Hi, the sample-prep labs we sell to want a benchtop tissue grinder: a bead mill that shakes closed 2 mL tubes until the beads have crushed the sample. I want 48 tubes in a run, part loads too, with all tubes treated within 5% of each other. Tough tissue needs at least 50 g peak at both ends of the stroke, and soft tissue needs a gentle 400 strokes a minute. Most labs use screw-cap tubes (body 10.5 mm, 45 mm long, 13 mm cap, about 3.5 g loaded). Some have snap-cap tubes with the same body, about 40 mm long. Plan on a dozen two-minute runs a day, 250 days a year, for eight years.

It gets a spot on the bench 480 mm wide and 450 mm deep, against the wall, including the room that anything needs to open. Wall cupboards hang 700 mm above the bench. There are balances on the same bench, so it mustn't walk or shake things. Two people have to lift it into place, so 45 kg at most. It runs on 230 V from an ordinary detachable IEC C13 lead.

Nobody may be able to reach anything that moves, and that includes the seconds while it runs down. Whatever opens should stay where you let go of it. Tubes do crack, so a spill has to stay where the user can wipe it up with 70% ethanol, and must never get to the electrics. We'll sell about 300 a year and I'd like to build them for €1,800 each, without a big tooling bill up front.

The designer's answer:

**What the head and the bench have to take**

The duty is 12 × 2 min × 250 × 8 = 800 h, or about 97 million strokes at full speed, so the drive is sized for endurance. Sharing a bench with balances is as hard a demand as the 50 g.

**Getting 50 g into every tube**

1. *Move the block in a straight line.* A swinging arm is simpler, but acceleration grows with radius. The longest arm that fits in 480 mm is about 380 mm, and the outer tubes sit 51 mm from the block's middle, so they would differ by ±13%. A slider in a guide gives all tubes the same stroke. A 7 × 7 grid at 17 × 15 mm clears the 13 mm caps, and its free centre takes the clamp.

2. *Crank throw 16 mm, rod 100 mm.* A four-pole motor at 70 Hz turns at 2,100 rpm, or about 2,016 with 4% slip. That gives 211² × 0.016 = 713 m/s², or 73 g. The short rod takes 16% off at the bottom of the stroke, which leaves 61 g. A 10 mm throw would need about 80 Hz, where the motor has less torque.

3. *Put the motor beside the crank, with a toothed belt.* In line behind the bearing block, the motor would make the machine at least 465 mm deep. Two equal 30-tooth pulleys at 112.5 mm centres fold it back alongside.

4. *Keep the head light.* Slider, platform, post, adapter, tubes and cover come to about 1.25 kg. At 2,100 rpm the peak is 900 m/s², so 1,120 N; I design for 1,400 N.
   - The adapter is acetal, with 30 lightening holes between the pockets.
   - The rod is 7075 aluminium. The two 4 × 13 mm walls round its small end carry 1,400 / 104 = 13 MPa on average. Even tripled by the notch at the bore, that is 40 MPa, against a fatigue strength of about 160 MPa.
   - The big end runs on a 6201 ball bearing. With a rating of about 6.9 kN it lasts (6.9 / 1.4)³ = 120 million turns.
   - The small end only swings ±9°, so it gets an oil-filled bronze bush. This carries 1,400 / (12 × 12) = 9.7 MPa, and its wear is to be tested.
   - The slider is hardened, chromed steel, 15.96 mm across. It runs in two 30 mm bronze bushes with an oil felt between them.

**Keeping the shaking off the bench**

5. *Let the whole drive float.* The crank's counterweight cancels about 9 of the head's 20 kg mm. The other 11 give 0.011 × 220² = 532 N, more than the machine's 378 N weight, so a rigid machine would hop. Cancelling all 20 would only turn the force sideways, at 970 N. So the 15 kg drive stands on four damped spring mounts of 2 N/mm. It bounces at √(8,000 / 15) = 23 rad/s, or 220 a minute, under the lowest speed of 300.

6. *Catch the drive at its limits.* Two headed posts in rubber bushes leave 3 mm sideways and 4 mm upwards, also in transport. A 10 mm base plate puts 8 kg at the bottom.

**Holding any number of tubes**

7. *One central nut, with a stop.* The cover's hub lands on the adapter through a 5 mm riser. An 8 mm sponge pad is then squeezed to 5.6 mm on each 45 mm tube, however many there are. For 40 mm tubes the riser moves to the top of the cover, which gives the same squeeze and keeps the nut clear of the post's plain part.

8. *Clamp force.* Clamped parts of 0.72 kg pull with 650 N. The M8 nut turns on a thrust bearing, so 2 N m goes into the thread. Even at a friction of 0.3 that gives 2,000 / 1.44 = 1,390 N. A jam nut locks it.

**Spills and fingers**

9. *Three layers under the tubes.* A lift-out tray catches the spill. A silicone bellows closes the gap round the moving platform, and the tray's hump seals on its lip. Below are a welded chamber and a housing roof; the roof is pierced only for the guide, the lock's cable and four screws. Screws on toothed washers aren't tight, so silicone sealant covers every screw head in the chamber's floor, and the cable's gland is bedded in it. The sealant isn't in the model yet.

10. *A lid that locks.* An over-centre latch squeezes the gasket from 4 to 2.8 mm. A latch alone could be opened during a run, so a spring-driven guard lock holds the lid as well. Its contacts lie in the start circuit and in the inverter's safe-torque-off loop. The inverter's standstill relay feeds its solenoid, so the lid stays locked until the drive stands. The chamber wall has no hole for the lock's release key, which could free the lid during the run-down. The lid therefore stays shut through a power cut, and a failed lock is a service job, in which the wall is drilled at the lock's release and closed again for good. Two torque hinges of 2 N m each hold the lid and stop it at 100°.

**A case without moulds**

11. *Folded steel.* An injection mould for a case half a metre high would have to be paid back by 300 machines a year. Laser-cut 1.5 mm steel, folded, welded and powder coated, needs no moulds, and carries the grips, each loaded with 378 / 2 = 189 N.

**Making 300 a year**

- Covers, chamber, lid, bracket: laser and brake. Bend radii are at least the sheet thickness, and screw holes stay clear of bends.
- Base, bed, head plate: laser-cut plate, then drilled; tapped where needed.
- Tray (PP) and liner (ABS): thermoformed, with 3° draft and round corners.
- Bellows: moulded silicone with a 1 mm wall that strips off its core.
- Crankshaft, slider, wrist pin: turned, then ground on their seats; slider and pin are hardened where they run.
- Guide, post, pillars: turned. Platform: turned and milled.
- Crank, rod, bearing block, adapter, cover: milled.
- Gasket and pad: cut from sheet.

Bought: motor, inverter, 24 V supply, text panel, buttons, C14 inlet with switch and fuse, fan, belt, pulleys, bearings, bushes, spring mounts, latch, hinges, guard lock, grips, hand nut.

**Order of assembly**

1. Press the bearings onto the shaft and into the rod. Fit the shaft in its block, then crank, rod and slider.
2. Screw block and pillars to the bed. Lower head plate and guide over the slider.
3. Fit motor and pulleys, loop the belt on while the motor is loose, tension it, bolt down.
4. Set the drive on the base; add stop posts, bracket and electrics.
5. Lower the finished housing over it. Screw on the chamber with its latch, its lock and the cable's gland, which is bedded in silicone sealant.
6. Fit bellows, platform, post, tray, adapter, cover, then the lid.
7. Connect and close the rear panel. Test earth, interlock and speed. Then lift out the tray and cover all screw heads under it with silicone sealant.

**Check against the brief**

- 48 tubes, both lengths: met. Pockets are 11.1 mm across.
- Part loads: met, if loaded symmetrically; the hub's stop keeps the squeeze at 8 − 5.6 = 2.4 mm. An odd tube needs a dummy opposite.
- Within 5%: to be tested. The stroke is common, but the floating drive rocks slightly.
- 50 g at both ends: met by calculation. The drive gives way by about 1 mm, which leaves 57 g at the softer end.
- 400 strokes a minute: within the range from 300 up; smoothness to be tested, as the highest suspension frequency is estimated at 290.
- 800 h: to be tested for main bearings, bushes, bellows and belt. The crank overhangs, so the front main bearing takes up to 82 / 41 = 2 times the rod's force. At a steady 2.8 kN a 6203, rated at about 9.6 kN, would last only (9.6 / 2.8)³ = 40 million turns. The counterweight and the changing load relieve it, but its mean load must be worked out before release; above 2.1 kN it needs a larger bearing. The crankshaft's fatigue at its keyed 15 mm seat must be worked out too. The belt's peaks are estimated at 150 to 180 N, against about 230 N allowed.
- 480 × 450 mm: met, with 424 mm over the grips and about 400 mm deep with the lid open.
- 700 mm: met; the lid swings up to 633 mm.
- Quiet bench: to be tested. I estimate 20 N at most at running speeds, and about 30 N for a moment as it passes through resonance. That can't make it walk: even at a friction of 0.2 the feet hold 0.2 × (378 − 30) = 70 N, as long as the drive doesn't hit its stops.
- 45 kg: met, 38.5 kg.
- 230 V, C13 lead: met; the C14 inlet is rated at 10 A and fused at 3.15 A, for 2.5 + 0.1 = 2.6 A.
- No access to motion: to be tested, also with the power cut during a run. The circuit keeps the lid locked until the drive stands, and the closed chamber wall keeps a release key from opening it earlier.
- Lid stays put: to be tested on the weighed lid, which pulls with an estimated 2.3 N m. Two hinges of 1.2 N m would barely exceed that. Two of 2 N m still hold 4 × 0.8 × 0.8 = 2.56 N m, if I allow 20% for tolerance and 20% for wear. The lid moves more stiffly for it: lifting it takes (4 + 2.3) / 0.21 = 30 N at the front edge.
- Spills: to be tested, with the chamber's floor flooded. Past bare screws on toothed washers a flood could seep down to the housing roof; past an unsealed gland it could even drip through the roof's cable opening. The silicone sealant closes both ways. It goes on the screw heads after the earth test, and both seals are made again whenever the chamber has been off, those on the screws also after the bellows has been off.
- 70% ethanol: the PP tray, acetal and silicone withstand it. The ABS liner can craze, so it needs a wiping test, and a more resistant plastic if it fails.
- €1,800: not costed. Folded covers, bought mechanisms and few tools serve it. The parts list has to be priced at 300 a year, and so has the tooling: the bellows mould and two thermoforming tools.

Trade-offs I accept: the two nuts take about 26 turns to remove, and the adapter is wiped, not autoclaved.

Still open: passing through resonance uses an estimated 3.7 of the 4 mm of free travel, so a test must show that the drive doesn't strike its stops. If it does, the spring mounts need more damping.

These tests hold up the machine's release:
- the locked lid, through the run-down and a power cut
- the lid's hold
- a watertight chamber floor
- the passage through resonance
- the 5%, smooth running at 400 strokes a minute, the quiet bench and the 800 h
- the liner's wiping with 70% ethanol

design.py (build123d, millimetres) builds the pieces and their assembly, and ends with product, the parts list, where each made piece names the folder of its shop programs. Its other words: bodies: what moves as one, the first standing still; joins: how the copies of a body hold; joints: a tree, each at 0 in the pose drawn; after: joints that move first; holds_by: the pair that keeps a setting, or hand, or load; loose: taken away before the rest moves; stops: copies that meet at the end of a range; loops: pins that close a linkage; couples: gears, screws, belts and cables; springs: their two ends; cables: drawn only; order: each copy with the way it comes from, and how far; show: about six seconds of the product at work; comes_out: pulls right out; along: threaded on before the wire is fixed; tube: a soft hose that may be pinched shut; yearly: how many are made in a year; spec: the ratings, loads, sizes and flows of such a product; harnesses: wires and cables with their ends, holds and runs, cut to length. Part 1 of 3:

FILE: design.py
"""48-place tissue grinder: a belt-driven slider-crank shakes a block of 2 mL tubes under a latched lid."""
from math import asin, copysign, cos, degrees, radians, sin, sqrt, tan

from build123d import *


# Covers (heights from the top of the base)
T, T2, T3 = 1.5, 2, 3  # sheet; bracket, tongue and boot ring; lid frame
FOOT_H, BASE_T = 4, 10
FLOOR = FOOT_H + BASE_T
WIDTH, TOE, REAR, HEIGHT = 400, -115, 140, 326
KNEE, LEAN, BROW_R = (-140, 78), 6, 25
FLANGE, FLANGE_X = 20, 189
BASE_SCREWS = [(s * FLANGE_X, y) for s in (-1, 1) for y in (-85, 110)]
REAR_SCREWS = [(s * FLANGE_X, z) for s in (-1, 1) for z in (30, 163, 296)]
FEET = [(s * 160, y) for s in (-1, 1) for y in (-45, 118)]
TOP_W, RAISE, FASCIA_LOW, FASCIA_R, LIP_BEND = 284, 15, 102, 30, 70
TOP_BOSSES = [(s * 100, y) for s in (-1, 1) for y in (-80, 108)]
FRONT_BOSSES = [(-110, -105), (110, -105)]
PANEL, PANEL_BODY, PANEL_X, PANEL_Z = (172, 82), (160, 70, 34), -17, 227
DISPLAY, DISPLAY_AT = (101, 36), (-12.5, 2)
DIGIT_KEYS = [(-68 + 15.5 * i, -27.5) for i in range(10)]
CURSOR_KEYS = [(62.5 + 12.5 * i, 2 + 12 * j) for i in (-1, 0, 1) for j in (-1, 0, 1)]
PANEL_CLAMPS = [(x, s * PANEL_BODY[1] / 2) for s in (1, -1) for x in (-60, 60)]
BUTTONS, BUTTON_TRAVEL = [(100, 18), (100, -24)], 2
GRIP, GRIP_AT, GRIP_WALL, HOOD = (96, 60), (12, 245), 2.5, 12
POCKET, POCKET_Y = (84, 39, 20), -4.5  # finger room: width, height, depth
GRIP_SCREWS, STIFFENER_L = [(x, 23) for x in (-36, -12, 12, 36)], 244
INLET_AT, FAN_AT, FAN_PITCH = (-140, 45), (-120, 255), 71.5
INLET_SCREWS = [(-20, 0), (20, 0)]
FAN_SCREWS = [(FAN_AT[0] + i * FAN_PITCH / 2, FAN_AT[1] + j * FAN_PITCH / 2) for i in (-1, 1) for j in (-1, 1)]
BRACKET_STUD, SIDE_STUD, REAR_STUDS = (-122, 22), (-FLANGE_X, 70), [(-95, 20), (-80, 45)]  # earth studs

# Chamber and lid (heights from their lower edges)
AXIS_Y = 10  # the slider stands in the middle of the chamber
FRONT, BACK, CORNER_R = -100, 120, 38
CHAMBER_Z, CHAMBER_H, SEAM = FLOOR + HEIGHT + RAISE, 70, 1.5
LID_Z, LID_H, BEVEL_Z, BEVEL = CHAMBER_Z + CHAMBER_H + SEAM, 102, 51, 40
PIVOT_Y, PIVOT_Z, LID_OPEN = 110, 59, 100
HINGE_X, HINGE_W, HINGE_SCREWS, LEAF_SCREWS = 129.5, 22, [(-5.5, -21.5), (5.5, -21.5)], (-21, -33)  # screws from the pivot
WINDOW, BOWL, DRAFT = (208, 160, 26), (200, 152, 22), 3  # in deck and lid frame; the mouth of tray and liner
RIM, TRAY_DEPTH, TRAY_HOLE = (226, 178, 35), 65, 74
TRAY_EAR, EAR_TIP, EAR_W = 114, 125, 40  # turned up from the rim
TRAY_HUMP = [(66, 0), (52.5, 0, 2), (50.5, -10, 4), (35, -18), (0, -18)]  # keeps spills in, and seals on the boot's lip
LINER_DEPTH, LINER_Z = 94, 2.8
GASKET, GASKET_W, GASKET_T = (210, 162, 27), 6, 4  # squeezed to LINER_Z between the rims of liner and tray
CHAMBER_SCREWS, GLAND_AT = [(s * 88, y) for s in (-1, 1) for y in (-52, 72)], (124, 40)
LOCK_AT, LOCK_Z, LOCK_HEAD = (HINGE_X, -45), CHAMBER_Z + CHAMBER_H - T, (16, 12)  # the tongue's place, under the deck
LOCK_SCREWS, TONGUE_SCREWS, LOCK_RELEASE, BOLT_Z, BOLT_TRAVEL = (-11, 47), (13, 25), (25, -25), -10.5, 6.5  # from there
FRAME_TAPS = [(s * HINGE_X, PIVOT_Y + y) for s in (-1, 1) for y in LEAF_SCREWS] + [(LOCK_AT[0], LOCK_AT[1] + y) for y in TONGUE_SCREWS]
LATCH_W, LEVER_PIN, HOOK_PIN, LATCH_OPEN = 20, (8, 0.5), (7, -5), 110  # pins: out from the wall, up from the seam
GUIDE_PIN, GUIDE_WAY = (9, 9), Vector(-1, 0).rotate(Axis.Z, 45)  # the hook's slot lifts it 4 and swings it off the keeper
LATCH_SCREWS, KEEPER_SCREWS = [(0, -12), (0, -22)], [(-4, 13.3), (4, 13.3)]
LATCH_Z = CHAMBER_Z + CHAMBER_H + 0.5

# Drive
# Its 15 kg float on soft springs, on which they bounce and rock at 90 to 290 rpm; it runs at 300 to 2100
ISOLATOR_D, ISOLATOR_H, ISOLATOR_TAP = 24, 30, 7
BED_T, AXLE_H = 10, 63  # axle height of an IEC 63 motor
BED_Z = FLOOR + ISOLATOR_H + BED_T
AXLE_Z = BED_Z + AXLE_H
ISOLATORS = [(x, y) for x in (-53, 147) for y in (-66, 100)]  # evenly round the drive's centre of mass
STOPS, STOP_POST, STOP_HEAD, STOP_BUSH = [(40, -72), (40, 92)], (12, 51), (26, 4), (18, 24, 30)  # they keep it captive, also in transport
PILLARS, PILLAR_D, PILLAR_H = [(x, AXIS_Y + y) for x in (-38, 38) for y in (-55, 55)], 20, 206
M8_DEPTH, M6_DEPTH, M8_CLEAR = 20, 17, 8.4  # blind threads; close holes, which keep the guide over the crank
HEAD_Z, HEAD_T = BED_Z + PILLAR_H, 10
THROW, ROD_L, ROD_T, ROD_BOSS = 16, 100, 13, (24, -9)  # the big end is thicker, for its circlip
BIG_BORE, BIG_D, BIG_W, BIG_LIP, BIG_GROOVE = 31.97, 32, 10, 28, (33.7, 1.3)  # P7, for a bearing 6201 C3 in aluminium; DIN 472, 32
SMALL_BORE, SMALL_BUSH = 17.98, (12, 18, 12)  # the bush floats along the wrist pin, so that the rod finds its own plane
# Stations along the crankshaft, from the middle of the rod to the rear panel
WEB, BLOCK, MAINS, MOTOR_AT, PULLEY_AT, SHAFT_END = (8, 28), (29, 92), (35, 76), 93, 94, 117
WEIGHT_R, BLOCK_W, BLOCK_TOP, MAIN_D, MAIN_W, MAIN_LIP = 50, 50, 27, 40, 12, 35  # bearings 6203 C3, as both their rings sit tight
MAIN_BORE, CLIP_GROOVE, LEAD_IN = 39.98, (42.5, 1.85), 0.5  # N7, the block is warmed to take its bearings; DIN 472, 40
SHAFT_STEPS = [(15.04, WEB[0] + 0.5, WEB[1]), (17.01, WEB[1], MAINS[0] + MAIN_W), (21, MAINS[0] + MAIN_W, MAINS[1]),
               (17.01, MAINS[1], PULLEY_AT), (10.98, PULLEY_AT, SHAFT_END)]  # diameter, from, to
CRANK_LINE = [(0, WEIGHT_R), (0, 16, 9), (-THROW - 16, 16, 15), (-THROW - 16, -16, 15), (0, -16, 9), (0, -WEIGHT_R)]
CRANK_PIN, CRANK_SHOULDER = (12.01, -4.8, 5), 16  # diameter, tip, shoulder
CRANK_BORE, CRANK_KEYWAY, PULLEY_KEYWAY = 15, 9.8, 7.3
KEYS = [(18, 5, 14, 4.5), (105.5, 4, 18, 3)]  # DIN 6885: station, width, length, floor of the seat
BLOCK_SCREWS = [(x, AXIS_Y + s) for x in (-15, 15) for s in (42, 79)]
TEETH, PULLEY_D, PULLEY_W, PULLEY_RIM, PULLEY_BORE, TOOTH_DEPTH = 30, 46.6, 20.5, (51, 1.75), 11, 2.2  # HTD 30-5M-15
MOTOR_X, BELT_W = 112.5, 15  # belt 375-5M
FEET_AT, NUT_BAR, NUT_BAR_HOLES, MOTOR_GLAND = -80, (12, 96, 8), [(0, -40), (0, 40)], (76, -49, -24.5)
MOTOR_FEET = [(x, FEET_AT + z) for x in (-50, 50) for _, z in NUT_BAR_HOLES]  # IEC 63 B3
MOTOR_BOLTS = [(MOTOR_X + x, AXIS_Y + MOTOR_AT + z) for x, z in MOTOR_FEET]
WRIST_Z, WRIST_BORE = AXLE_Z + sqrt(ROD_L**2 - THROW**2), 11.95  # the crank stands level
WRIST_PIN = [(8, -16), (8, -14), (5.985, -14), (5.985, 14.2), (4.5, 14.2), (4.5, 15.35), (5.985, 15.35), (5.985, 17), (5.5, 17.5)]
SLIDER_D, SLIDER_L, SLIDER_FLATS = 15.94, 189, (12.9, 15)  # 15.96 with its chrome
FORK_D, FORK, FORK_GAP, FORK_DEPTH, FORK_R = 28, (-12, 23), 15.5, 17, 5.5
GUIDE_D, GUIDE_H, GUIDE_FLANGE, OIL_HOLE = 32, 96, (64, 8), (3, 43)
BUSH = (16, 22, 30)  # pressed in on a mandrel, which sizes the bore
GUIDE_SCREWS, ROOF_HOLE = [(x, y) for x in (-18, 18) for y in (-18, 18)], 44
BOOT_SCREWS, BOOT_D, BOOT_RING, BOOT_WALL = [(x, y) for x in (-28, 28) for y in (-28, 28)], 99, (65, 94), 1
BOOT_FLANGE, BOOT_HOLE, SPACER_H = 2, 6.2, 1.6  # spacers limit the squeeze on the flange

# Clamp
PLATFORM_D, PLATFORM_T, PLATFORM_BOSS, NECK_D, NECK, BEAD = 63, 13, (24, 4), 60, (5.5, 11), 0.4
SOCKET, SOCKET_DEPTH = (17, 13, 3), 3  # keys the platform to the slider's flats
PLATFORM_Z = WRIST_Z + SLIDER_L - SOCKET_DEPTH
POST_CLEAR, POST_BORE, POST_SEAT, DOWEL_HOLE, DOWEL_CLEAR = 8.2, 16.5, 3, 5.98, 6.2
ADAPTER_Z, ADAPTER, ADAPTER_H, A1_CORNER = PLATFORM_Z + PLATFORM_T, (118, 106, 3), 33, 5
PITCH, WELL_D, WELL_DEPTH, TUBE_L = (17, 15), 11.1, 30, 45  # 2 mL screw-cap tube: 10.5 x 45, cap 13
WELLS = [(i * PITCH[0], j * PITCH[1]) for j in range(-3, 4) for i in range(-3, 4) if i or j]
LIGHTENING = [(i * PITCH[0] / 2, j * PITCH[1] / 2) for j in range(-5, 6, 2) for i in range(-5, 6, 2) if abs(i * j) > 1 and (i, j) not in ((1, 3), (-1, -3))]
LIGHTENING_D, DOWEL_AT, POST_HOLE = 8, (0.5 * PITCH[0], 1.5 * PITCH[1]), 12  # the adapter seats one way only
COVER, COVER_T, RECESS, RIM_H, HUB_D, HUB_H = (122, 110, 9), 4, (118, 106, 7), 4, 16, 15.6
PAD, PAD_T, PAD_HOLE = (117, 105, 7), 8, 18  # squeezed to 5.6 on the caps
RISER_H = 5  # under the hub for tubes of 44 to 47; on top of the cover for snap-cap tubes of 39 to 42
COVER_Z = ADAPTER_Z + ADAPTER_H + RISER_H + HUB_H
NUT_Z, THRUST_H, NUT_H, JAM_H = COVER_Z + COVER_T, 4, 18, 6
POST_D, POST_STUD, POST_PLAIN, POST_L, POST_FLATS = 11.8, 23, 58, 86, (10, 46)
POST_Z = ADAPTER_Z - POST_SEAT
POST_LINE = [(3.2, -POST_STUD), (4, 0.8 - POST_STUD), (4, -3), (3.2, -3), (3.2, 0), (8, 0), (8, POST_SEAT - 0.2), (POST_D / 2, POST_SEAT - 0.2),
             (POST_D / 2, POST_PLAIN - 2), (4, POST_PLAIN), (4, POST_L - 0.8), (3.2, POST_L)]
# The boot is moulded as it stands at mid-stroke; its seven flanks have 92 of wall for a height of 24 to 56
BOOT_FOLDS = [(12, 12.5 + 5.5 * i, 2.2) if i % 2 else (34, 12.5 + 5.5 * i, 1.2) for i in range(6)]
BOOT_LINE = [(20.8, 1), (20.8, 9.2, 2.2), *BOOT_FOLDS, (NECK_D / 2, 44.5, 1.2), (NECK_D / 2, PLATFORM_Z + NECK[1] - CHAMBER_Z - T - 0.2)]
BOOT_LIP = [(BOOT_D / 2, 0), (BOOT_D / 2, 7), (50.5, 9.2), (50.5, 9.7), (49.6, 11), (49, 11), (48, 7.5), (48, BOOT_FLANGE)]

# Electrics on the bracket
BRACKET_X, BRACKET_Y, BRACKET_H = (-176, -72), -28, 296
BRACKET_SCREWS = [(-162, -12), (-90, -12), (-89, -76)]
RAIL_AT, RAIL_L, RAIL_SCREWS = (-125, 130), 102, (-35, 35)
INVERTER_X, SUPPLY_X, END_STOPS = -137, -89.3, (-173.5, -100.5, -78)
BOARD, BOARD_AT, STANDOFF_H = (90, 70, 1.6), (-128, 253), 8
BOARD_HOLES = [(x, y) for x in (-40, 40) for y in (-30, 30)]
CLIP_AT, CLIP_TURN, TOOTHED, LUG = (-113, 92), 70, 0.5, 0.8  # a toothed washer and a ring lug lie under each earth nut
BASE_TIES, PANEL_TIES = [(-132, 45, 90), (-164, 25, 90), (-155, 112, 0)], [(-48, 20), (60, 20)]
ROOF_TIE, SIDE_TIE, LOCK_TIES = (-144, -50), (40, 295), [(50, 55), (-70, 55)]
INVERTER, SUPPLY, END_STOP, PANEL_SOCKET = (68, 128, 100), (17.5, 90, 54), (4.9, 45, 30), (-66, 0)
BUTTON_TAGS = 4  # the upper pair is the normally open contact, the lower pair the normally closed one

SUB, LOW = Mode.SUBTRACT, (Align.CENTER, Align.CENTER, Align.MIN)
X, Y, Z = Vector(1, 0, 0), Vector(0, 1, 0), Vector(0, 0, 1)


def slope(z, raised=0):
    """The point (y, z) on the sloping front, or on a face raised off it."""
    return KNEE[0] + (z - KNEE[1]) * tan(radians(LEAN)) - raised / cos(radians(LEAN)), z


LIP = Vector(slope(FASCIA_LOW, RAISE)) + Vector(15.2, 0).rotate(Axis.Z, LIP_BEND - LEAN - 90)
HOUSING_LINE = [(TOE, 0), (*KNEE, 2 * T), (*slope(HEIGHT), BROW_R), (REAR, HEIGHT)]
FASCIA_LINE = [(LIP.X, LIP.Y), (*slope(FASCIA_LOW, RAISE), 2 * T), (*slope(HEIGHT + RAISE, RAISE), FASCIA_R),
               (BACK, HEIGHT + RAISE, 2 * T), (BACK, HEIGHT + 0.2)]
WALL_LINE = [(TOP_W / 2, BACK), (TOP_W / 2, FRONT, CORNER_R), (-TOP_W / 2, FRONT, CORNER_R), (-TOP_W / 2, BACK)]
LID_LINE = [(FRONT, BEVEL_Z), (FRONT + (LID_H - BEVEL_Z) / tan(radians(BEVEL)), LID_H, 20), (BACK, LID_H, 8), (BACK, 0)]
FACE = Plane((0, *slope(PANEL_Z, RAISE)), X, (-Y).rotate(Axis.X, -LEAN))  # the fascia's front, level with the panel
INNER = TOP_W / 2 - T
HINGE = Vector(PIVOT_Y, CHAMBER_Z + PIVOT_Z)
FRAME_Z = LID_Z + LINER_Z + T + 0.2  # with room for the glue on the liner's rim


def rounded(*corners):
    """A polygon from corners (x, y) or (x, y, radius)."""
    with BuildSketch() as s:
        Polygon(*[c[:2] for c in corners], align=None)
        for x, y, r in sorted((c for c in corners if c[2:]), key=lambda c: c[2]):
            fillet(s.vertices().sort_by_distance((x, y))[0], r)
    return s.sketch


def inset(line, t=T):
    """A line of corners, moved t to its right."""
    points = [Vector(c[:2]) for c in line]
    ways = [(b - a).normalized() for a, b in zip(points, points[1:])]
    moved = []
    for p, c, a, b in zip(points, line, ways[:1] + ways, ways + ways[-1:]):
        q = p + (a + b).cross(Z) * t / (1 + a.dot(b))
        moved.append((q.X, q.Y, *[r + t * copysign(1, a.cross(b).Z) for r in c[2:]]))
    return moved


def bent(line, t=T):
    """The section of a sheet that is bent along a line."""
    return rounded(*line, *inset(line, t)[::-1])


def flange(at, out, turn, length, height, t=T):
    """A square flange, inner radius t. Its bend starts at a point of the outer face."""
    with BuildPart() as p:
        with BuildSketch(Plane(at, out, turn.cross(out))):
            add(bent([(-1, 0), (2 * t, 0, 2 * t), (2 * t, -height)], t))
        extrude(amount=length / 2, both=True)
    return p.part


def holes(places, d, plane=Plane.XY, depth=400):
    """Cuts holes into the current part, to both sides of the plane."""
    with Locations(*[plane.location * Pos(p) for p in places]):
        Cylinder(d / 2, 2 * depth, mode=SUB)


def window(at, width, height, radius, plane=Plane.XY, depth=400):
    """Cuts an opening with round corners into the current part."""
    with BuildSketch(plane) as s, Locations(at):
        RectangleRounded(width, height, radius)
    extrude(s.sketch, amount=depth, both=True, mode=SUB)


def turned(*corners):
    """A round piece about z, from the corners (radius, z) of its half section."""
    with BuildPart() as p:
        with BuildSketch(Plane.XZ):
            add(rounded(*corners))
        revolve(axis=Axis.Z)
    return p.part


def ring(bore, outside, height):
    return turned((bore / 2, 0), (outside / 2, 0), (outside / 2, height), (bore / 2, height))


def inside_walls(back):
    """The plan inside the walls of chamber and lid."""
    return rounded((INNER, back), *inset(WALL_LINE)[1:3], (-INNER, back))


# ---------------------------------------------------------------- Base and housing
def make_base():
    with BuildPart() as p:
        with BuildSketch(), Locations((0, (TOE + REAR) / 2)):
            RectangleRounded(WIDTH, REAR - TOE, 1)
        extrude(amount=-BASE_T)
        holes([*BRACKET_SCREWS, CLIP_AT], 5)
        for places, d, head in ((BASE_SCREWS, 5.5, 11.2), (ISOLATORS + STOPS, 6.6, 13.5)):
            with Locations(*[Location((x, y, -BASE_T), (180, 0, 0)) for x, y in places]):
                CounterSinkHole(d / 2, head / 2, counter_sink_angle=90)
    return p.part


def make_housing():
    with BuildPart() as p:
        with BuildSketch(Plane.YZ):
            add(bent(HOUSING_LINE))
        extrude(amount=WIDTH / 2, both=True)
        holes([(0, AXIS_Y)], ROOF_HOLE, Plane.XY.offset(HEIGHT), 5)  # the roof is shut over the electrics
        holes([GLAND_AT], 20, Plane.XY.offset(HEIGHT), 5)
        window((5, 0), 240, 110, 8, FACE, 20)  # behind the controls
        holes(TOP_BOSSES, 4.5, Plane.XY.offset(HEIGHT), 5)
        holes(FRONT_BOSSES, 4.5, FACE, 20)
    return p.part


def make_side(hand):
    """hand: -1 left, 1 right."""
    outer, edge = WIDTH / 2, REAR - 3 * T
    with BuildPart() as p:
        with BuildSketch(Plane.YZ.offset(hand * outer)):
            add(rounded(*inset(HOUSING_LINE), (REAR, 0)))
            with Locations((edge, 2 * T)):
                Rectangle(2 * WIDTH, 2 * HEIGHT, align=(Align.MAX, Align.MIN), mode=Mode.INTERSECT)
        extrude(amount=-hand * T)
        add(flange((hand * outer, 11, 2 * T), -Z, -hand * X, 244, FLANGE))
        add(flange((hand * outer, edge, HEIGHT / 2), Y, -hand * X, HEIGHT - 10, FLANGE))
        holes(BASE_SCREWS, 6.4, depth=5)  # clinch nuts M5
        holes([SIDE_STUD], 4, depth=5)
        holes(REAR_SCREWS, 5.4, Plane.XZ)  # clinch nuts M4
        grip = Plane.YZ.shift_origin((0, *GRIP_AT))
        window((0, POCKET_Y), POCKET[0] + 5.8, POCKET[1] + 5.8, 4.5, grip)
        holes(GRIP_SCREWS, 3.2, grip)
    return p.part


def make_stiffener():  # an angle behind the grip, in the grip's axes
    with BuildPart() as p:
        with BuildSketch(Plane.YZ):
            add(bent([(18.4, -T), (38, -T, 2 * T), (38, -T - FLANGE)]))
        extrude(amount=STIFFENER_L / 2, both=True)
        holes(GRIP_SCREWS, 3.4)
    return p.part


def make_rear_panel():
    with BuildPart() as p:
        with BuildSketch():
            with Locations((0, 0.2)):
                RectangleRounded(WIDTH, HEIGHT - T - 0.4, 2, align=(Align.CENTER, Align.MIN))
            with Locations(INLET_AT):
                RectangleRounded(27.5, 47.5, 1, mode=SUB)
            for x in range(-32, 33, 8):
                with Locations((FAN_AT[0] + x, FAN_AT[1])):
                    SlotOverall(round(2 * sqrt(37**2 - x**2)), 5, rotation=90, mode=SUB)
            with Locations((MOTOR_X, AXLE_Z - FLOOR)), GridLocations(10, 52, 11, 2):
                SlotOverall(45, 5, rotation=90, mode=SUB)
        extrude(amount=T)
        holes(REAR_SCREWS, 4.5)
        holes(FAN_SCREWS, 5.2)
        holes([Vector(INLET_AT) + s for s in INLET_SCREWS], 3.4)
        holes(REAR_STUDS, 4)
    return p.part


def make_fascia():
    top = Plane.XY.offset(HEIGHT + RAISE)
    with BuildPart() as p:
        with BuildSketch(Plane.YZ):
            add(bent(FASCIA_LINE))
        extrude(amount=TOP_W / 2, both=True)
        window((PANEL_X, 0), PANEL_BODY[0] + 1, PANEL_BODY[1] + 1, 1, FACE, 5)
        holes(BUTTONS, 22.3, FACE, 5)  # 22 mm push buttons
        holes([(0, AXIS_Y)], ROOF_HOLE, top, 5)
        holes([(x, AXIS_Y + y) for x, y in BOOT_SCREWS] + CHAMBER_SCREWS, 5.4, top, 5)  # clinch nuts M4
        holes([GLAND_AT], 23, top, 5)
    return p.part


def make_cheek():
    with BuildPart() as p:
        with BuildSketch():
            add(rounded(*inset(FASCIA_LINE)[:-1], (BACK - T, HEIGHT - 5), (0, FASCIA_LOW)))
            add(rounded(*HOUSING_LINE, (REAR, 0)), mode=SUB)
        extrude(amount=T)
    return p.part


def make_grip():
    """The bought handle, a finger pocket under a hood; z points out of the wall."""
    (width, height), (wide, high, deep), w = GRIP, POCKET, GRIP_WALL
    top, ledge = height / 2, POCKET_Y + high / 2
    with BuildPart() as hollow:  # the hood is cored out round its screw bosses
        with BuildSketch(Plane.YZ):
            Polygon((ledge + w, 0), (top - w, 0), (top - w - 0.1, w), (top - 7.5, HOOD - w), (ledge + w + 0.2, HOOD - w), align=None)
        extrude(amount=width / 2, both=True)
        with BuildSketch():
            RectangleRounded(width - 2 * w, height, 1)
            with Locations(GRIP_SCREWS):
                Circle(2.8, mode=SUB)
        extrude(amount=HOOD, taper=1, mode=Mode.INTERSECT)
    with BuildPart() as p:
        with BuildSketch(Plane.YZ):
            with BuildLine():
                Polyline((-5, 3), (-top, 3), (-top, 0), (top, 0), (top, 3), (top - 6, HOOD), (ledge + 2, HOOD))
                RadiusArc((ledge + 2, HOOD), (-5, 3), 30)
            make_face()
        extrude(amount=width / 2, both=True)
        with BuildSketch():
            RectangleRounded(width, height + 1, 2)
        extrude(amount=16, taper=1, mode=Mode.INTERSECT)
        with BuildSketch(), Locations((0, POCKET_Y)):
            RectangleRounded(wide + 2 * w, high + 2 * w, 2 + w)
        extrude(amount=-deep - w, taper=1)
        with BuildSketch(Plane.XY.offset(3)) as mouth, Locations((0, POCKET_Y)):
            RectangleRounded(wide, high, 2)
        extrude(mouth.sketch, amount=-deep - 3, taper=1, mode=SUB)
        fillet([e for e in p.edges() if e.bounding_box().max.Z < 0.1 - deep], 1.5)
        with BuildSketch(Plane.XY.offset(3)), Locations((0, POCKET_Y)):
            RectangleRounded(wide + 2 * w, high, 2)
        extrude(amount=13, taper=-1, mode=SUB)
        add(hollow.part, mode=SUB)
        holes(GRIP_SCREWS, 2.3, depth=HOOD - 3)
    return p.part


# ---------------------------------------------------------------- Chamber and lid
def make_chamber_wall():
    with BuildPart() as p:
        with BuildSketch():
            add(bent(WALL_LINE))
        extrude(amount=CHAMBER_H)
        fillet(p.edges().filter_by(Axis.X).group_by(Axis.Y)[-1].group_by(Axis.Z)[-1], BACK - PIVOT_Y)
        holes([(PIVOT_Y, PIVOT_Z)], 3.2, Plane.YZ)
        holes([(x, LATCH_Z - CHAMBER_Z + z) for x, z in LATCH_SCREWS], 3.4, Plane.XZ)
    return p.part


def make_deck():  # carries the tray, and is bent down into the rear wall
    with BuildPart() as p:
        with BuildSketch(Plane.YZ):
            add(bent([(FRONT, CHAMBER_H), (BACK - 2, CHAMBER_H, 8), (BACK - 2, 0)]))
        extrude(amount=INNER, both=True)
        with BuildSketch():
            add(inside_walls(BACK))
        extrude(amount=CHAMBER_H, mode=Mode.INTERSECT)
        window((0, AXIS_Y), *WINDOW)
        window(LOCK_AT, LOCK_HEAD[0] + 0.4, LOCK_HEAD[1] + 0.4, 0.5)
        holes([(LOCK_AT[0], LOCK_AT[1] + y) for y in LOCK_SCREWS], 4.5)
        with Locations([(s * HINGE_X, PIVOT_Y, PIVOT_Z - 9) for s in (-1, 1)]):
            Box(HINGE_W + 1, 31, 30, align=LOW, mode=SUB)  # for the hinges
        holes([(s * HINGE_X + x, PIVOT_Z + z) for s in (-1, 1) for x, z in HINGE_SCREWS], 4.5, Plane.XZ)
    return p.part


def make_chamber_floor():  # welded all round, it makes the chamber a shut pan under the tray
    with BuildPart() as p:
        with BuildSketch():
            add(inside_walls(BACK - 2 - T))
        extrude(amount=T)
        holes([(0, AXIS_Y)], ROOF_HOLE)
        holes([(x, AXIS_Y + y) for x, y in BOOT_SCREWS] + CHAMBER_SCREWS, 4.5)
        holes([GLAND_AT], 12.2)
    return p.part


def forming_tool(top, plate, t):
    """A plug on a plate, grown by t. top: the plug's upper line, front to back; plate: the plate's, left to right."""
    long, wide, r = BOWL
    top, plate = inset(top, -t), inset(plate, -t)
    with BuildPart() as p:
        with BuildSketch(Plane.XY.offset(t)):
            RectangleRounded(long + 2 * t, wide + 2 * t, r + t)
        extrude(amount=LID_H, taper=DRAFT)
        with BuildSketch(Plane.YZ):
            add(rounded(*top, (top[-1][0], 0), (top[0][0], 0)))
        extrude(amount=long, both=True, mode=Mode.INTERSECT)
        edges = [e for f in p.faces() if f.normal_at().Z > 0.5 for e in f.edges()]
        fillet([e for e in edges if edges.count(e) == 1], 8 + t)
        with BuildSketch(Plane.XZ):
            add(rounded(*plate, (plate[-1][0], -20), (plate[0][0], -20)))
        extrude(amount=wide / 2 + 30, both=True)
        fillet([w for f in p.faces() for w in f.inner_wires()][0].edges(), 3 - t)
    return p.part


def tray_tool(t=0):
    ears = [(-TRAY_EAR - 17, -12), (-TRAY_EAR, 0, 4), (TRAY_EAR, 0, 4), (TRAY_EAR + 17, -12)]
    with BuildPart() as p:
        add(forming_tool([(-BOWL[1], TRAY_DEPTH), (BOWL[1], TRAY_DEPTH)], ears, t))
        with Locations((0, 0, TRAY_DEPTH)):
            add(turned(*inset(TRAY_HUMP, t), (0, 5), (TRAY_HUMP[0][0], 5)), mode=SUB)
    return p.part


def liner_tool(t=0):
    front, low = FRONT - AXIS_Y, BEVEL_Z - 10
    top = [(front, low), (front + (LINER_DEPTH - low) / tan(radians(BEVEL)), LINER_DEPTH, 20), (BOWL[1], LINER_DEPTH)]
    return forming_tool(top, [(-130, 0), (130, 0)], t)


def tray_outline():
    with BuildSketch() as s:
        RectangleRounded(*RIM)
        RectangleRounded(2 * EAR_TIP, EAR_W, 4)
        fillet(s.vertices().filter_by(lambda v: abs(abs(v.X) - RIM[0] / 2) + abs(abs(v.Y) - EAR_W / 2) < 0.01), 7)
    return s.sketch


def formed(tool, outline):
    """A sheet that is drawn down over a tool and trimmed."""
    with BuildPart() as p:
        add(tool(T))
        add(tool(), mode=SUB)
        extrude(outline, amount=LID_H, both=True, mode=Mode.INTERSECT)
    return p.part


def make_tray():  # upside down; it hangs in the deck by its rim, and lifts out by its ears
    with BuildPart() as p:
        add(formed(tray_tool, tray_outline()))
        holes([(0, 0)], TRAY_HOLE)
    return p.part


def make_liner():  # with tray and boot it shuts the sample room
    return formed(liner_tool, RectangleRounded(*RIM))


def make_gasket():
    with BuildPart() as p:
        with BuildSketch():
            RectangleRounded(GASKET[0] + 2 * GASKET_W, GASKET[1] + 2 * GASKET_W, GASKET[2] + GASKET_W)
            RectangleRounded(*GASKET, mode=SUB)
        extrude(amount=-GASKET_T)
    return p.part


def make_lid_top():
    bevel = Plane((0, FRONT, BEVEL_Z), X, Z.rotate(Axis.X, BEVEL))
    rise = CORNER_R / cos(radians(BEVEL))
    with BuildPart() as p:
        with BuildSketch(Plane.YZ):
            add(bent(LID_LINE))
        extrude(amount=TOP_W / 2, both=True)
        with BuildSketch(bevel):
            Rectangle(TOP_W, rise, align=(Align.CENTER, Align.MIN))
            with Locations((0, rise)):
                Rectangle(TOP_W - 2 * CORNER_R, 2 * rise, mode=SUB)
                with GridLocations(TOP_W - 2 * CORNER_R, 0, 2, 1):
                    Ellipse(CORNER_R, rise, mode=SUB)
        extrude(amount=2 * T, both=True, mode=SUB)
    return p.part


def make_lid_skirt():
    """Its upper edge is cut square, and runs just under the bevel round the corners."""
    centre, tilt = Vector(TOP_W / 2 - CORNER_R, FRONT + CORNER_R), radians(BEVEL)

    def edge(angle):
        s = sin(radians(angle))
        return BEVEL_Z + (CORNER_R * (1 - s) + T * sin(tilt) * s**2) * tan(tilt) - T / cos(tilt)

    with BuildPart() as p:
        with Locations(centre):
            add(ring(2 * (CORNER_R - T), 2 * CORNER_R, LID_H))
            Box(50, 50, LID_H, align=(Align.MIN, Align.MAX, Align.MIN), mode=Mode.INTERSECT)
        for angle in range(-15, 106, 15):
            out = X.rotate(Axis.Z, -angle)
            with BuildSketch(Plane(centre + out * CORNER_R + Z * edge(angle), out, out.cross(Z))):
                Rectangle(10, LID_H, align=(Align.CENTER, Align.MIN))
        loft(mode=SUB)
        with BuildSketch(Plane.YZ.offset(INNER)):
            add(rounded((centre.Y, 0), (centre.Y, edge(0)), *inset(LID_LINE)[1:]))
        extrude(amount=T)
        with Locations((0, FRONT)):
            Box(centre.X, T, edge(90), align=Align.MIN)
        mirror(about=Plane.YZ)
        holes([(x, LATCH_Z - LID_Z + z) for x, z in KEEPER_SCREWS], 3.4, Plane.XZ)
    return p.part


def make_lid_frame():  # carries liner, hinges and tongue
    with BuildPart() as p:
        with BuildSketch():
            add(inside_walls(BACK - T))
        extrude(amount=T3)
        window((0, AXIS_Y), *WINDOW)
        for s in (-1, 1):
            window((s * (EAR_TIP - 3), AXIS_Y), 12, EAR_W + 6, 3)  # for the tray's ears
        holes(FRAME_TAPS, 4)
    return p.part


# The bought torque hinge, about its pivot
def make_hinge_base():
    stop = [(y, 2 / sin(radians(LID_OPEN)) + y / tan(radians(LID_OPEN))) for y in (-7, -15)]  # for the leaf's tail
    with BuildPart() as p:
        with BuildSketch(Plane.YZ):
            add(rounded((-15, -27), (6.5, -27), (6.5, 11, 6), (-15, 11)))
        extrude(amount=HINGE_W / 2, both=True)
        with BuildSketch(Plane.YZ):
            Polygon((-15, -15), (7, -15), (7, 12), (-7, 12), *stop, align=None)
            Circle(2.5, mode=SUB)
        extrude(amount=4.85, both=True, mode=SUB)
        for s in (-1, 1):
            holes([(0, 0)], 3, Plane.YZ.offset(s * HINGE_W / 2), 5.5)
        holes(HINGE_SCREWS, 4, Plane.XZ.offset(-6.5), 9)
    return p.part


def make_hinge_leaf():
    top = FRAME_Z - HINGE.Y
    with BuildPart() as p:
        with BuildSketch(Plane.YZ):
            Polygon((-6, 0), (-2, 0), (-2, -13.5), (2, -13.5), (2, 0), (6, 0), (2, top), (-6, top), align=None)
            Circle(6)
            Circle(2.525, mode=SUB)
        extrude(amount=4.8, both=True)
        with Locations((0, -18, top - 3)):
            Box(HINGE_W, 40, 3, align=LOW)
        holes([(0, y) for y in LEAF_SCREWS], 4.5)
    return p.part


# The bought guard lock: a spring shoots its bolt through the lid's tongue, and only then do its contacts close
def make_lock():
    with BuildPart() as p:
        with Locations((0, 18, -42)):
            Box(20, 70, 42, align=LOW)
        Box(*LOCK_HEAD, T + 3, align=LOW)
        window((0, 0), 13, 5, 0.5, depth=20)
        with Locations(Location((0, -4, BOLT_Z), (-90, 0, 0))):
            Cylinder(3.025, 29 + BOLT_TRAVEL, align=LOW, mode=SUB)
        holes([(0, y) for y in LOCK_SCREWS], 4, depth=9)
        holes([LOCK_RELEASE], 4, Plane.YZ.offset(10), 3)  # shut in behind the chamber wall, out of a key's reach
    return p.part


def make_tongue():
    top = FRAME_Z - LOCK_Z
    with BuildPart() as p:
        with BuildSketch(Plane.YZ):
            add(bent([(-1, BOLT_Z - 7), (-1, top, 2 * T2), (31, top)], T2))
        extrude(amount=6, both=True)
        holes([(0, BOLT_Z)], 6.6, Plane.XZ)
        holes([(0, y) for y in TONGUE_SCREWS], 4.5)
    return p.part


# The bought over-centre latch: x out from the wall, y up from the seam
def make_latch_base():
    with BuildPart() as p:
        with BuildSketch():
            Polygon((0, -32), (2, -32), (2, -26), (6, -26), (6, -8), (0, -8), align=None)
        extrude(amount=6, both=True)
        with BuildSketch():
            Polygon((0.5, -8), (6, -8), (9.5, -1.5), (6, 2), (4, 2), (4, 7.6), (9.9, 7.6), (9.9, 10.4), (0.5, 10.4), align=None)
            with Locations(LEVER_PIN):
                Circle(2.6)
        extrude(amount=4, both=True)
        with Locations(GUIDE_PIN):
            Cylinder(0.8, LATCH_W)
        holes([LEVER_PIN], 2.45)
        holes([(-x, z) for x, z in LATCH_SCREWS], 3, Plane(Vector(), -Z, X), 5.5)
    return p.part


def make_latch_lever():
    with BuildPart() as p:
        with BuildSketch():
            Polygon((2, -32), (8, -32), (13.9, -11), (8.3, -7.8), (2, -7.8), align=None)
        extrude(amount=LATCH_W / 2, both=True)
        with BuildSketch():
            Polygon((4, -11), (13.9, -11), (14.5, -9), (14.5, -7.8), (12, -7.8), (12, LEVER_PIN[1]), (4, LEVER_PIN[1]), align=None)
            with Locations(LEVER_PIN):
                Circle(4)
        extrude(amount=8, both=True)
        with BuildSketch():
            Polygon((0, -30), (7, -30), (10.8, -16), (10.8, 0.5), (10.8, 3.3), (0, 8), align=None)
        extrude(amount=6.2, both=True, mode=SUB)
        with Locations(LEVER_PIN):
            Cylinder(1.2, 16)
        with Locations([(*HOOK_PIN, s * 9) for s in (-1, 1)]):
            Cylinder(1.2, 2)
    return p.part


def make_latch_hook():
    with BuildPart() as p:
        with BuildSketch():
            Polygon((5, -5), (9, -5), (9, 2), (11.5, 6), (11.5, 26.5), (10, 26.5), (10, 20.5), (5.3, 20.5), (5.3, 10), (1, 5), (1, 1), align=None)
            with Locations(HOOK_PIN):
                Circle(2.4)
                Circle(1.225, mode=SUB)
            SlotCenterPoint(Vector(GUIDE_PIN) + GUIDE_WAY * 4.6, GUIDE_PIN, 1.65, mode=SUB)
        extrude(amount=LATCH_W / 2, both=True)
        with BuildSketch():
            add(rounded((0, -9), (12, -9), (12, 6), (10, 6), (10, 18.7), (7.1, 18.7), (7.1, 16.1, 0.8), (5.3, 16.1, 0.8), (5.3, 18), (0, 18)))
        extrude(amount=8.2, both=True, mode=SUB)
    return p.part


def make_keeper():
    with BuildPart() as p:
        with BuildSketch():
            Polygon((0, 2), (3, 2), (3, 11), (7.5, 11), (7.5, 15), (6.9, 16.1), (3, 15.4), (3, 18), (0, 18), align=None)
        extrude(amount=7.8, both=True)
        Box(8, 22, 8.6, mode=SUB)
        holes([(-x, z) for x, z in KEEPER_SCREWS], 3, Plane(Vector(), -Z, X), 5.5)
    return p.part


# ---------------------------------------------------------------- Drive
def make_bed():
    with BuildPart() as p:
        with BuildSketch():
            add(rounded((-66, -94, 8), (176, -94, 8), (176, 114, 8), (-66, 114, 8)))
            with Locations(MOTOR_BOLTS):
                SlotCenterToCenter(6, 7.5, mode=SUB)
        extrude(amount=-BED_T)
        holes(PILLARS + BLOCK_SCREWS, M8_CLEAR)
        holes(STOPS, STOP_BUSH[1])
        with Locations(ISOLATORS):
            CounterSinkHole(3.3, 6.75, counter_sink_angle=90)
    return p.part


def make_stop_post():
    (d, high), (head, thick) = STOP_POST, STOP_HEAD
    return turned((0, M6_DEPTH), (3, M6_DEPTH), (3, 0), (d / 2, 0), (d / 2, high - thick, 1), (head / 2, high - thick), (head / 2, high), (0, high))


def make_nut_bar():  # lies on a foot of the motor, so that one spanner from the rear slackens it
    with BuildPart() as p:
        Box(*NUT_BAR, align=LOW)
        holes(NUT_BAR_HOLES, 6)
    return p.part


def make_pillar():
    r, tapped = PILLAR_D / 2, M8_DEPTH
    return turned((0, tapped), (4, tapped), (4, 0), (r, 0), (r, PILLAR_H), (4, PILLAR_H), (4, PILLAR_H - tapped), (0, PILLAR_H - tapped))


def make_head_plate():
    with BuildPart() as p:
        with BuildSketch():
            RectangleRounded(104, 138, 14)
        extrude(amount=HEAD_T)
        holes([(0, 0)], GUIDE_D + 0.4)
        holes([(x, y - AXIS_Y) for x, y in PILLARS], M8_CLEAR)
        holes(GUIDE_SCREWS, 5)
    return p.part


def make_guide():  # its spigot centres it in the head plate
    (wide, thick), r, bore = GUIDE_FLANGE, GUIDE_D / 2, BUSH[1] / 2
    with BuildPart() as p:
        add(turned((bore, -HEAD_T), (r - 1, -HEAD_T), (r, 1 - HEAD_T), (r, 0), (wide / 2, 0), (wide / 2, thick), (r, thick, 1), (r, GUIDE_H - 1),
                   (r - 1, GUIDE_H), (bore, GUIDE_H)))
        holes(GUIDE_SCREWS, 5.5)
        holes([(0, OIL_HOLE[1])], OIL_HOLE[0], Plane.XZ.offset(-r), r)
    return p.part


# Pieces on the crankshaft: z along it, x up, which is the side of the keyways
def make_block():
    groove_d, groove_w = CLIP_GROOVE
    with BuildPart() as p:
        with Locations((-AXLE_H, 0, BLOCK[0])):
            Box(AXLE_H + BLOCK_TOP, BLOCK_W, BLOCK[1] - BLOCK[0], align=(Align.MIN, Align.CENTER, Align.MIN))
        holes([(0, 0)], MAIN_BORE, depth=MAINS[1] + MAIN_W)
        holes([(0, 0)], MAIN_LIP)
        chamfer(p.edges().filter_by(GeomType.CIRCLE).sort_by(Axis.Z)[0], LEAD_IN)
        holes([(0, 0)], groove_d, Plane.XY.offset(MAINS[0] - groove_w / 2), groove_w / 2)
        holes([(x, y - AXIS_Y) for x, y in BLOCK_SCREWS], 8, Plane.YZ.offset(-AXLE_H), M8_DEPTH)
    return p.part


def make_crankshaft():
    with BuildPart() as p:
        for d, start, end in SHAFT_STEPS:
            with Locations((0, 0, start)):
                Cylinder(d / 2, end - start, align=LOW)
        chamfer([e for e in p.edges().filter_by(GeomType.CIRCLE) if not WEB[1] - 1 < e.center().Z < PULLEY_AT + 1], 0.5)
        for station, width, length, floor in KEYS:
            with BuildSketch(Plane.YZ.offset(floor)), Locations((0, station)):
                SlotOverall(length, width, rotation=90)
            extrude(amount=5, mode=SUB)
    return p.part


def make_crank():
    d, tip, shoulder = CRANK_PIN
    with BuildPart() as p:
        with BuildSketch(Plane.XY.offset(WEB[0])):
            add(rounded(*CRANK_LINE, (WEIGHT_R, -WEIGHT_R), (WEIGHT_R, WEIGHT_R)))
            Circle(WEIGHT_R, mode=Mode.INTERSECT)
            Circle(CRANK_BORE / 2, mode=SUB)
            Rectangle(CRANK_KEYWAY, KEYS[0][1], align=(Align.MIN, Align.CENTER), mode=SUB)
        extrude(amount=WEB[1] - WEB[0])
        with Locations((-THROW, 0)):
            add(turned((0, tip), (d / 2 - LEAD_IN, tip), (d / 2, tip + LEAD_IN), (d / 2, shoulder), (CRANK_SHOULDER / 2, shoulder),
                       (CRANK_SHOULDER / 2, WEB[0]), (0, WEB[0])))
        holes([(-THROW, 0)], 6, Plane.XY.offset(tip), M6_DEPTH)
    return p.part


def rod_outline():
    with BuildSketch() as s:
        SlotCenterPoint((ROD_L / 2, 0), (0, 0), 16)
        Circle(BIG_D / 2 + 4.5)
        with Locations((ROD_L, 0)):
            Circle(SMALL_BUSH[1] / 2 + 4)
        fillet(s.vertices().filter_by(lambda v: abs(abs(v.Y) - 8) < 0.01), 20)
    return s.sketch


def make_rod():
    (step, face), (groove_d, groove_w) = ROD_BOSS, BIG_GROOVE
    with BuildPart() as p:
        extrude(Pos(0, 0, face) * rod_outline(), amount=ROD_T / 2 - face)
        with Locations((step, 0, -ROD_T / 2)):
            Box(2 * ROD_L, ROD_L, ROD_T, align=(Align.MIN, Align.CENTER, Align.MAX), mode=SUB)
        holes([(0, 0)], BIG_BORE, Plane.XY.offset(BIG_W / 2 - ROD_T), ROD_T)
        chamfer(p.faces().sort_by(Axis.Z)[0].inner_wires()[0].edges(), LEAD_IN)
        holes([(0, 0)], groove_d, Plane.XY.offset(-(BIG_W + groove_w) / 2), groove_w / 2)
        holes([(0, 0)], BIG_LIP)
        holes([(ROD_L, 0)], SMALL_BORE)
    return p.part


def make_pulley():  # bought; its set screw lies in a tooth gap, over the key
    rim_d, rim_w = PULLEY_RIM
    with BuildPart() as p:
        with BuildSketch() as s:
            Circle(PULLEY_D / 2)
            with PolarLocations(PULLEY_D / 2, TEETH):
                SlotOverall(2 * TOOTH_DEPTH, 3.3, mode=SUB)
            fillet(s.vertices().filter_by(lambda v: Vector(v).length > PULLEY_D / 2 - 0.01), 0.45)
        extrude(amount=PULLEY_W)
        with Locations((0, 0, 0), (0, 0, PULLEY_W - rim_w)):
            Cylinder(rim_d / 2, rim_w, align=LOW)
        with BuildSketch():
            Circle(PULLEY_BORE / 2)
            Rectangle(PULLEY_KEYWAY, KEYS[1][1], align=(Align.MIN, Align.CENTER))
        extrude(amount=PULLEY_W, mode=SUB)
        holes([(0, PULLEY_W / 2)], 4, Plane.YZ.offset(PULLEY_D / 2), PULLEY_D / 2 - 3)
    return p.part


def make_slider():
    low, high = FORK
    r, fork = SLIDER_D / 2, FORK_D / 2
    with BuildPart() as p:
        add(turned((0, low), (fork - 1, low), (fork, low + 1), (fork, high - 1), (fork - 1, high), (r, high, 1), (r, SLIDER_L - 0.5), (r - 0.5, SLIDER_L), (0, SLIDER_L)))
        window((0, 0), FORK_GAP, 2 * FORK_DEPTH, FORK_R, Plane.YZ)
        for s in (-1, 1):
            window((s * (SLIDER_FLATS[0] / 2 + 6), SLIDER_L), 12, 2 * SLIDER_FLATS[1], FORK_R, Plane.YZ)
        holes([(0, 0)], WRIST_BORE, Plane.XZ)
        holes([(0, 0)], 8, Plane.XY.offset(SLIDER_L), M8_DEPTH)
    return p.part


def make_wrist_pin():
    return turned((0, WRIST_PIN[0][1]), *WRIST_PIN, (0, WRIST_PIN[-1][1]))


def make_boot():
    with BuildPart() as p:
        with BuildSketch(Plane.XZ):
            add(bent(BOOT_LINE, BOOT_WALL))
        revolve(axis=Axis.Z)
        add(turned((BOOT_LINE[0][0], 0), *BOOT_LIP, (BOOT_LINE[0][0], BOOT_FLANGE)))
        holes(BOOT_SCREWS, BOOT_HOLE)
    return p.part


def make_boot_ring():
    with BuildPart() as p:
        add(ring(*BOOT_RING, T2))
        holes(BOOT_SCREWS, 4.5)
    return p.part


# ---------------------------------------------------------------- Clamp
def make_platform():  # the boot's cuff is clamped on its neck
    (boss, under), r, neck, (low, high) = PLATFORM_BOSS, PLATFORM_D / 2, NECK_D / 2, NECK
    with BuildPart() as p:
        add(turned((0, 0), (boss / 2, 0), (boss / 2, under), (neck + BEAD - 1, under), (neck + BEAD, under + 1), (neck + BEAD, low), (neck, low), (neck, high),
                   (r, high), (r, PLATFORM_T - 0.5), (r - 0.5, PLATFORM_T), (0, PLATFORM_T)))
        with Locations((0, 0, PLATFORM_T)):
            CounterBoreHole(POST_CLEAR / 2, POST_BORE / 2, POST_SEAT)
        window((0, 0), *SOCKET, depth=SOCKET_DEPTH)
        holes([DOWEL_AT], DOWEL_HOLE)
    return p.part


def make_post():
    with BuildPart() as p:
        add(turned((0, -POST_STUD), *POST_LINE, (0, POST_L)))
        with Locations([(0, s * (POST_FLATS[0] / 2 + 2), POST_FLATS[1]) for s in (-1, 1)]):
            Box(POST_D, 4, POST_L, align=LOW, mode=SUB)  # for a spanner
    return p.part


def adapter_outline():
    x, y, r = ADAPTER[0] / 2, ADAPTER[1] / 2, ADAPTER[2]
    return rounded((-x, -y, r), (x, -y, r), (x, y, r), (A1_CORNER - x, y), (-x, y - A1_CORNER))


def make_adapter():
    with BuildPart() as p:
        extrude(adapter_outline(), amount=ADAPTER_H)
        chamfer(p.faces().sort_by(Axis.Z)[-1].edges(), 0.5)
        with Locations([(x, y, ADAPTER_H) for x, y in WELLS]):
            CounterSinkHole(WELL_D / 2, WELL_D / 2 + 0.5, WELL_DEPTH, 90)
        holes(LIGHTENING, LIGHTENING_D)
        holes([DOWEL_AT], DOWEL_CLEAR)
        holes([(0, 0)], POST_HOLE)
    return p.part


def make_riser():
    return ring(POST_HOLE, HUB_D, RISER_H)


def make_cover():
    """z = 0 is the face that carries the pad; the hub lands on riser or adapter and limits the squeeze."""
    with BuildPart() as p:
        with BuildSketch(Plane.XY.offset(-RIM_H)):
            RectangleRounded(*COVER)
        extrude(amount=RIM_H + COVER_T)
        chamfer(p.faces().sort_by(Axis.Z)[-1].edges(), 0.5)
        window((0, 0), *RECESS, Plane.XY.offset(-RIM_H), RIM_H)
        with Locations((0, 0, -HUB_H)):
            Cylinder(HUB_D / 2, HUB_H, align=LOW)
        holes([(0, 0)], POST_HOLE)
    return p.part


def make_pad():
    with BuildPart() as p:
        with BuildSketch():
            RectangleRounded(*PAD)
            Circle(PAD_HOLE / 2, mode=SUB)
        extrude(amount=-PAD_T)
    return p.part


# ---------------------------------------------------------------- Electrics
def make_bracket():
    (left, right), front, edge = BRACKET_X, BRACKET_Y - T2, 2 * T2
    with BuildPart() as p:
        with Locations((left, front, edge)):
            Box(right - edge - left, T2, BRACKET_H - edge, align=Align.MIN)
        add(flange((right - edge, BRACKET_Y, (BRACKET_H + edge) / 2), X, -Y, BRACKET_H - edge, 10, T2))
        with BuildSketch(Plane.YZ.offset(right)):
            add(rounded((BRACKET_Y - 10, edge), (-96, edge), (-96, 30, 5), (-66, BRACKET_H, 5), (BRACKET_Y - 10, BRACKET_H)))
        extrude(amount=-T2)
        add(flange(((left + right) / 2 - 4, front, edge), -Z, Y, right - left - 8, 28, T2))
        add(flange((right, -70, edge), -Z, -X, 52, 28, T2))
        holes(BRACKET_SCREWS, 5.5, depth=5)
        holes([Vector(BOARD_AT) + h for h in BOARD_HOLES], 4.2, Plane.XZ)  # clinch standoffs M3
        holes([(RAIL_AT[0] + x, RAIL_AT[1]) for x in RAIL_SCREWS], 5.4, Plane.XZ)  # clinch nuts M4
        holes([BRACKET_STUD], 4, Plane.XZ)
    return p.part


def make_board():
    with BuildPart() as p:
        with BuildSketch():
            Rectangle(*BOARD[:2])
        extrude(amount=BOARD[2])
        holes(BOARD_HOLES, 3.2)
    return p.part


def make_panel():
    """The case of the bought text panel, with its row of ten keys; z points out of the fascia."""
    with BuildPart() as p:
        with BuildSketch():
            RectangleRounded(*PANEL, 2.5)
        extrude(amount=3)
        with BuildSketch():
            RectangleRounded(*PANEL_BODY[:2], 1)
        extrude(amount=-PANEL_BODY[2])
        with Locations([(x, y, 3) for x, y in DIGIT_KEYS]):
            Box(9, 9, 1.2, align=LOW)
        window(DISPLAY_AT, *DISPLAY, 0.5, Plane.XY.offset(3), 1.5)
        window(PANEL_SOCKET, 16.4, 11.4, 0.5, Plane.XY.offset(-PANEL_BODY[2]), 6.5)
        with Locations([(x, y, -16) for x, y in PANEL_CLAMPS]):
            Box(8, 6, 4, mode=SUB)
    return p.part

def make_panel_foil():
    with BuildPart() as p:
        with BuildSketch():
            RectangleRounded(PANEL[0] - 3, PANEL[1] - 3, 1)
            with Locations((0, DISPLAY_AT[1])):
                Rectangle(PANEL[0] - 5, DISPLAY[1] + 1, mode=SUB)
            with Locations(DIGIT_KEYS):
                Rectangle(9.2, 9.2, mode=SUB)
        extrude(amount=0.6)
        holes([(55, 30), (67.5, 30)], 2.2)  # pilot lamps
    return p.part


def make_display():
    with BuildPart() as p:
        with BuildSketch():
            RectangleRounded(*DISPLAY, 0.5)
        extrude(amount=1.7)
    return p.part


def make_cursor_key():
    return turned((0, 0), (4.75, 0), (4.75, 1.2, 0.8), (0, 1.2))


def make_panel_clamp():  # hooks into the case; its screw bears on the fascia
    with BuildPart() as p:
        with Locations((0, -3, -18)):
            Box(8, 12, 4, align=(Align.CENTER, Align.MIN, Align.MIN))
        with Locations((0, 5, -24)):
            Cylinder(2, 24 - T, align=LOW)
    return p.part


def make_button():  # 22 mm metal push button with four solder tags
    with BuildPart() as p:
        add(turned((0, -26), (9, -26), (9, -16), (11, -16), (11, 0), (12.5, 0), (12.5, 1), (10.5, 3), (8.55, 3), (8.55, -3), (0, -3)))
        with Locations((0, 0, -29)), GridLocations(2 * BUTTON_TAGS, 2 * BUTTON_TAGS, 2, 2):
            Box(0.5, 2.8, 6)
    return p.part


def make_button_cap():
    return turned((0, BUTTON_TRAVEL - 3), (8.5, BUTTON_TRAVEL - 3), (8.5, 3, 0.5), (0, 3))


def make_inlet():  # IEC 60320 C14 with fuse drawer and switch; z points out of the panel
    with BuildPart() as p:
        with BuildSketch():
            RectangleRounded(48, 54, 6)
        extrude(amount=2.5)
        with BuildSketch():
            RectangleRounded(27, 47, 1)
        extrude(amount=-24)
        with BuildSketch(Plane.XY.offset(2.5)), Locations((0, -13)):
            Polygon((-12.2, -8.2), (12.2, -8.2), (12.2, 3.2), (7.2, 8.2), (-7.2, 8.2), (-12.2, 3.2), align=None)
        extrude(amount=-17, mode=SUB)
        for x, y, long in ((-7, -15, 12), (7, -15, 12), (0, -11, 15)):
            with Locations((x, y, -14.5)):
                Box(2, 4, long, align=LOW)
        with Locations((0, 1, 2.5)):
            Box(22, 8, 1.5, align=LOW)
        window((0, 15), 19, 12.2, 0.5, depth=6)
        holes(INLET_SCREWS, 3.4)
        with Locations([(x, -12, -28) for x in (-9, 0, 9)]):
            Box(0.8, 4.8, 8)
    return p.part


def make_rocker():
    with BuildPart() as p:
        with BuildSketch(Plane.XZ):
            Polygon((-8, -2), (8, -2), (8.5, 6), (0, 4), (-8.5, 3.5), align=None)
        extrude(amount=6.05, both=True)
    return p.part


def make_fan():
    with BuildPart() as p:
        with BuildSketch():
            RectangleRounded(80, 80, 4)
            Circle(38, mode=SUB)
            Circle(16)
        extrude(amount=25)
        with PolarLocations(27, 4, 45), Locations((0, 0, 1)):
            Box(24, 3, 2)
        with PolarLocations(26, 7), Locations(Location((0, 0, 14), (40, 0, 0))):
            Box(21, 14, 1)
        holes([Vector(s) - FAN_AT for s in FAN_SCREWS], 4.2)
    return p.part


def make_rail():  # top-hat rail 35 x 7.5 (IEC 60715)
    with BuildPart() as p:
        with BuildSketch(Plane.YZ):
            add(bent([(17.5, 6.5), (13.5, 6.5), (13.5, 0), (-13.5, 0), (-13.5, 6.5), (-17.5, 6.5)], 1))
        extrude(amount=RAIL_L / 2, both=True)
        holes([(x, 0) for x in RAIL_SCREWS], 4.5)
    return p.part


def make_rail_unit(width, height, depth):  # a case that clips on the rail
    with BuildPart() as p:
        with Locations((0, 0, 4)):
            Box(width, height, depth, align=LOW)
        with BuildSketch(Plane.YZ):
            Polygon((-17.7, 4), (17.7, 4), (16.9, 6.5), (17.5, 6.5), (17.5, 7.5), (-17.5, 7.5), (-17.5, 6.5), (-16.9, 6.5), align=None)
        extrude(amount=width, both=True, mode=SUB)
    return p.part


def make_motor():  # IEC 63 B3; z along the shaft from its shoulder, x up
    with BuildPart() as p:
        add(turned((5.55, 0), (35, 0), (52, -14), (52, -140), (58, -140), (58, -190, 12), (0, -190), (0, -30), (5.55, -30)))
        with PolarLocations(54, 9, -100, 225), Locations((0, 0, -80)):
            Box(8, 3, 110)
        with Locations((-AXLE_H + 4, 0, -80)):
            Box(8, 120, 100)
        with Locations((-50, 0, -80)):
            Box(12, 60, 100)
        with Locations((72, 0, -50)):
            Box(46, 70, 70)
        with Locations(Location(MOTOR_GLAND, (-90, 0, 0))):
            Cylinder(9, 14, align=LOW)
        holes(MOTOR_FEET, 7, Plane.YZ.offset(-AXLE_H), 8)
    return p.part
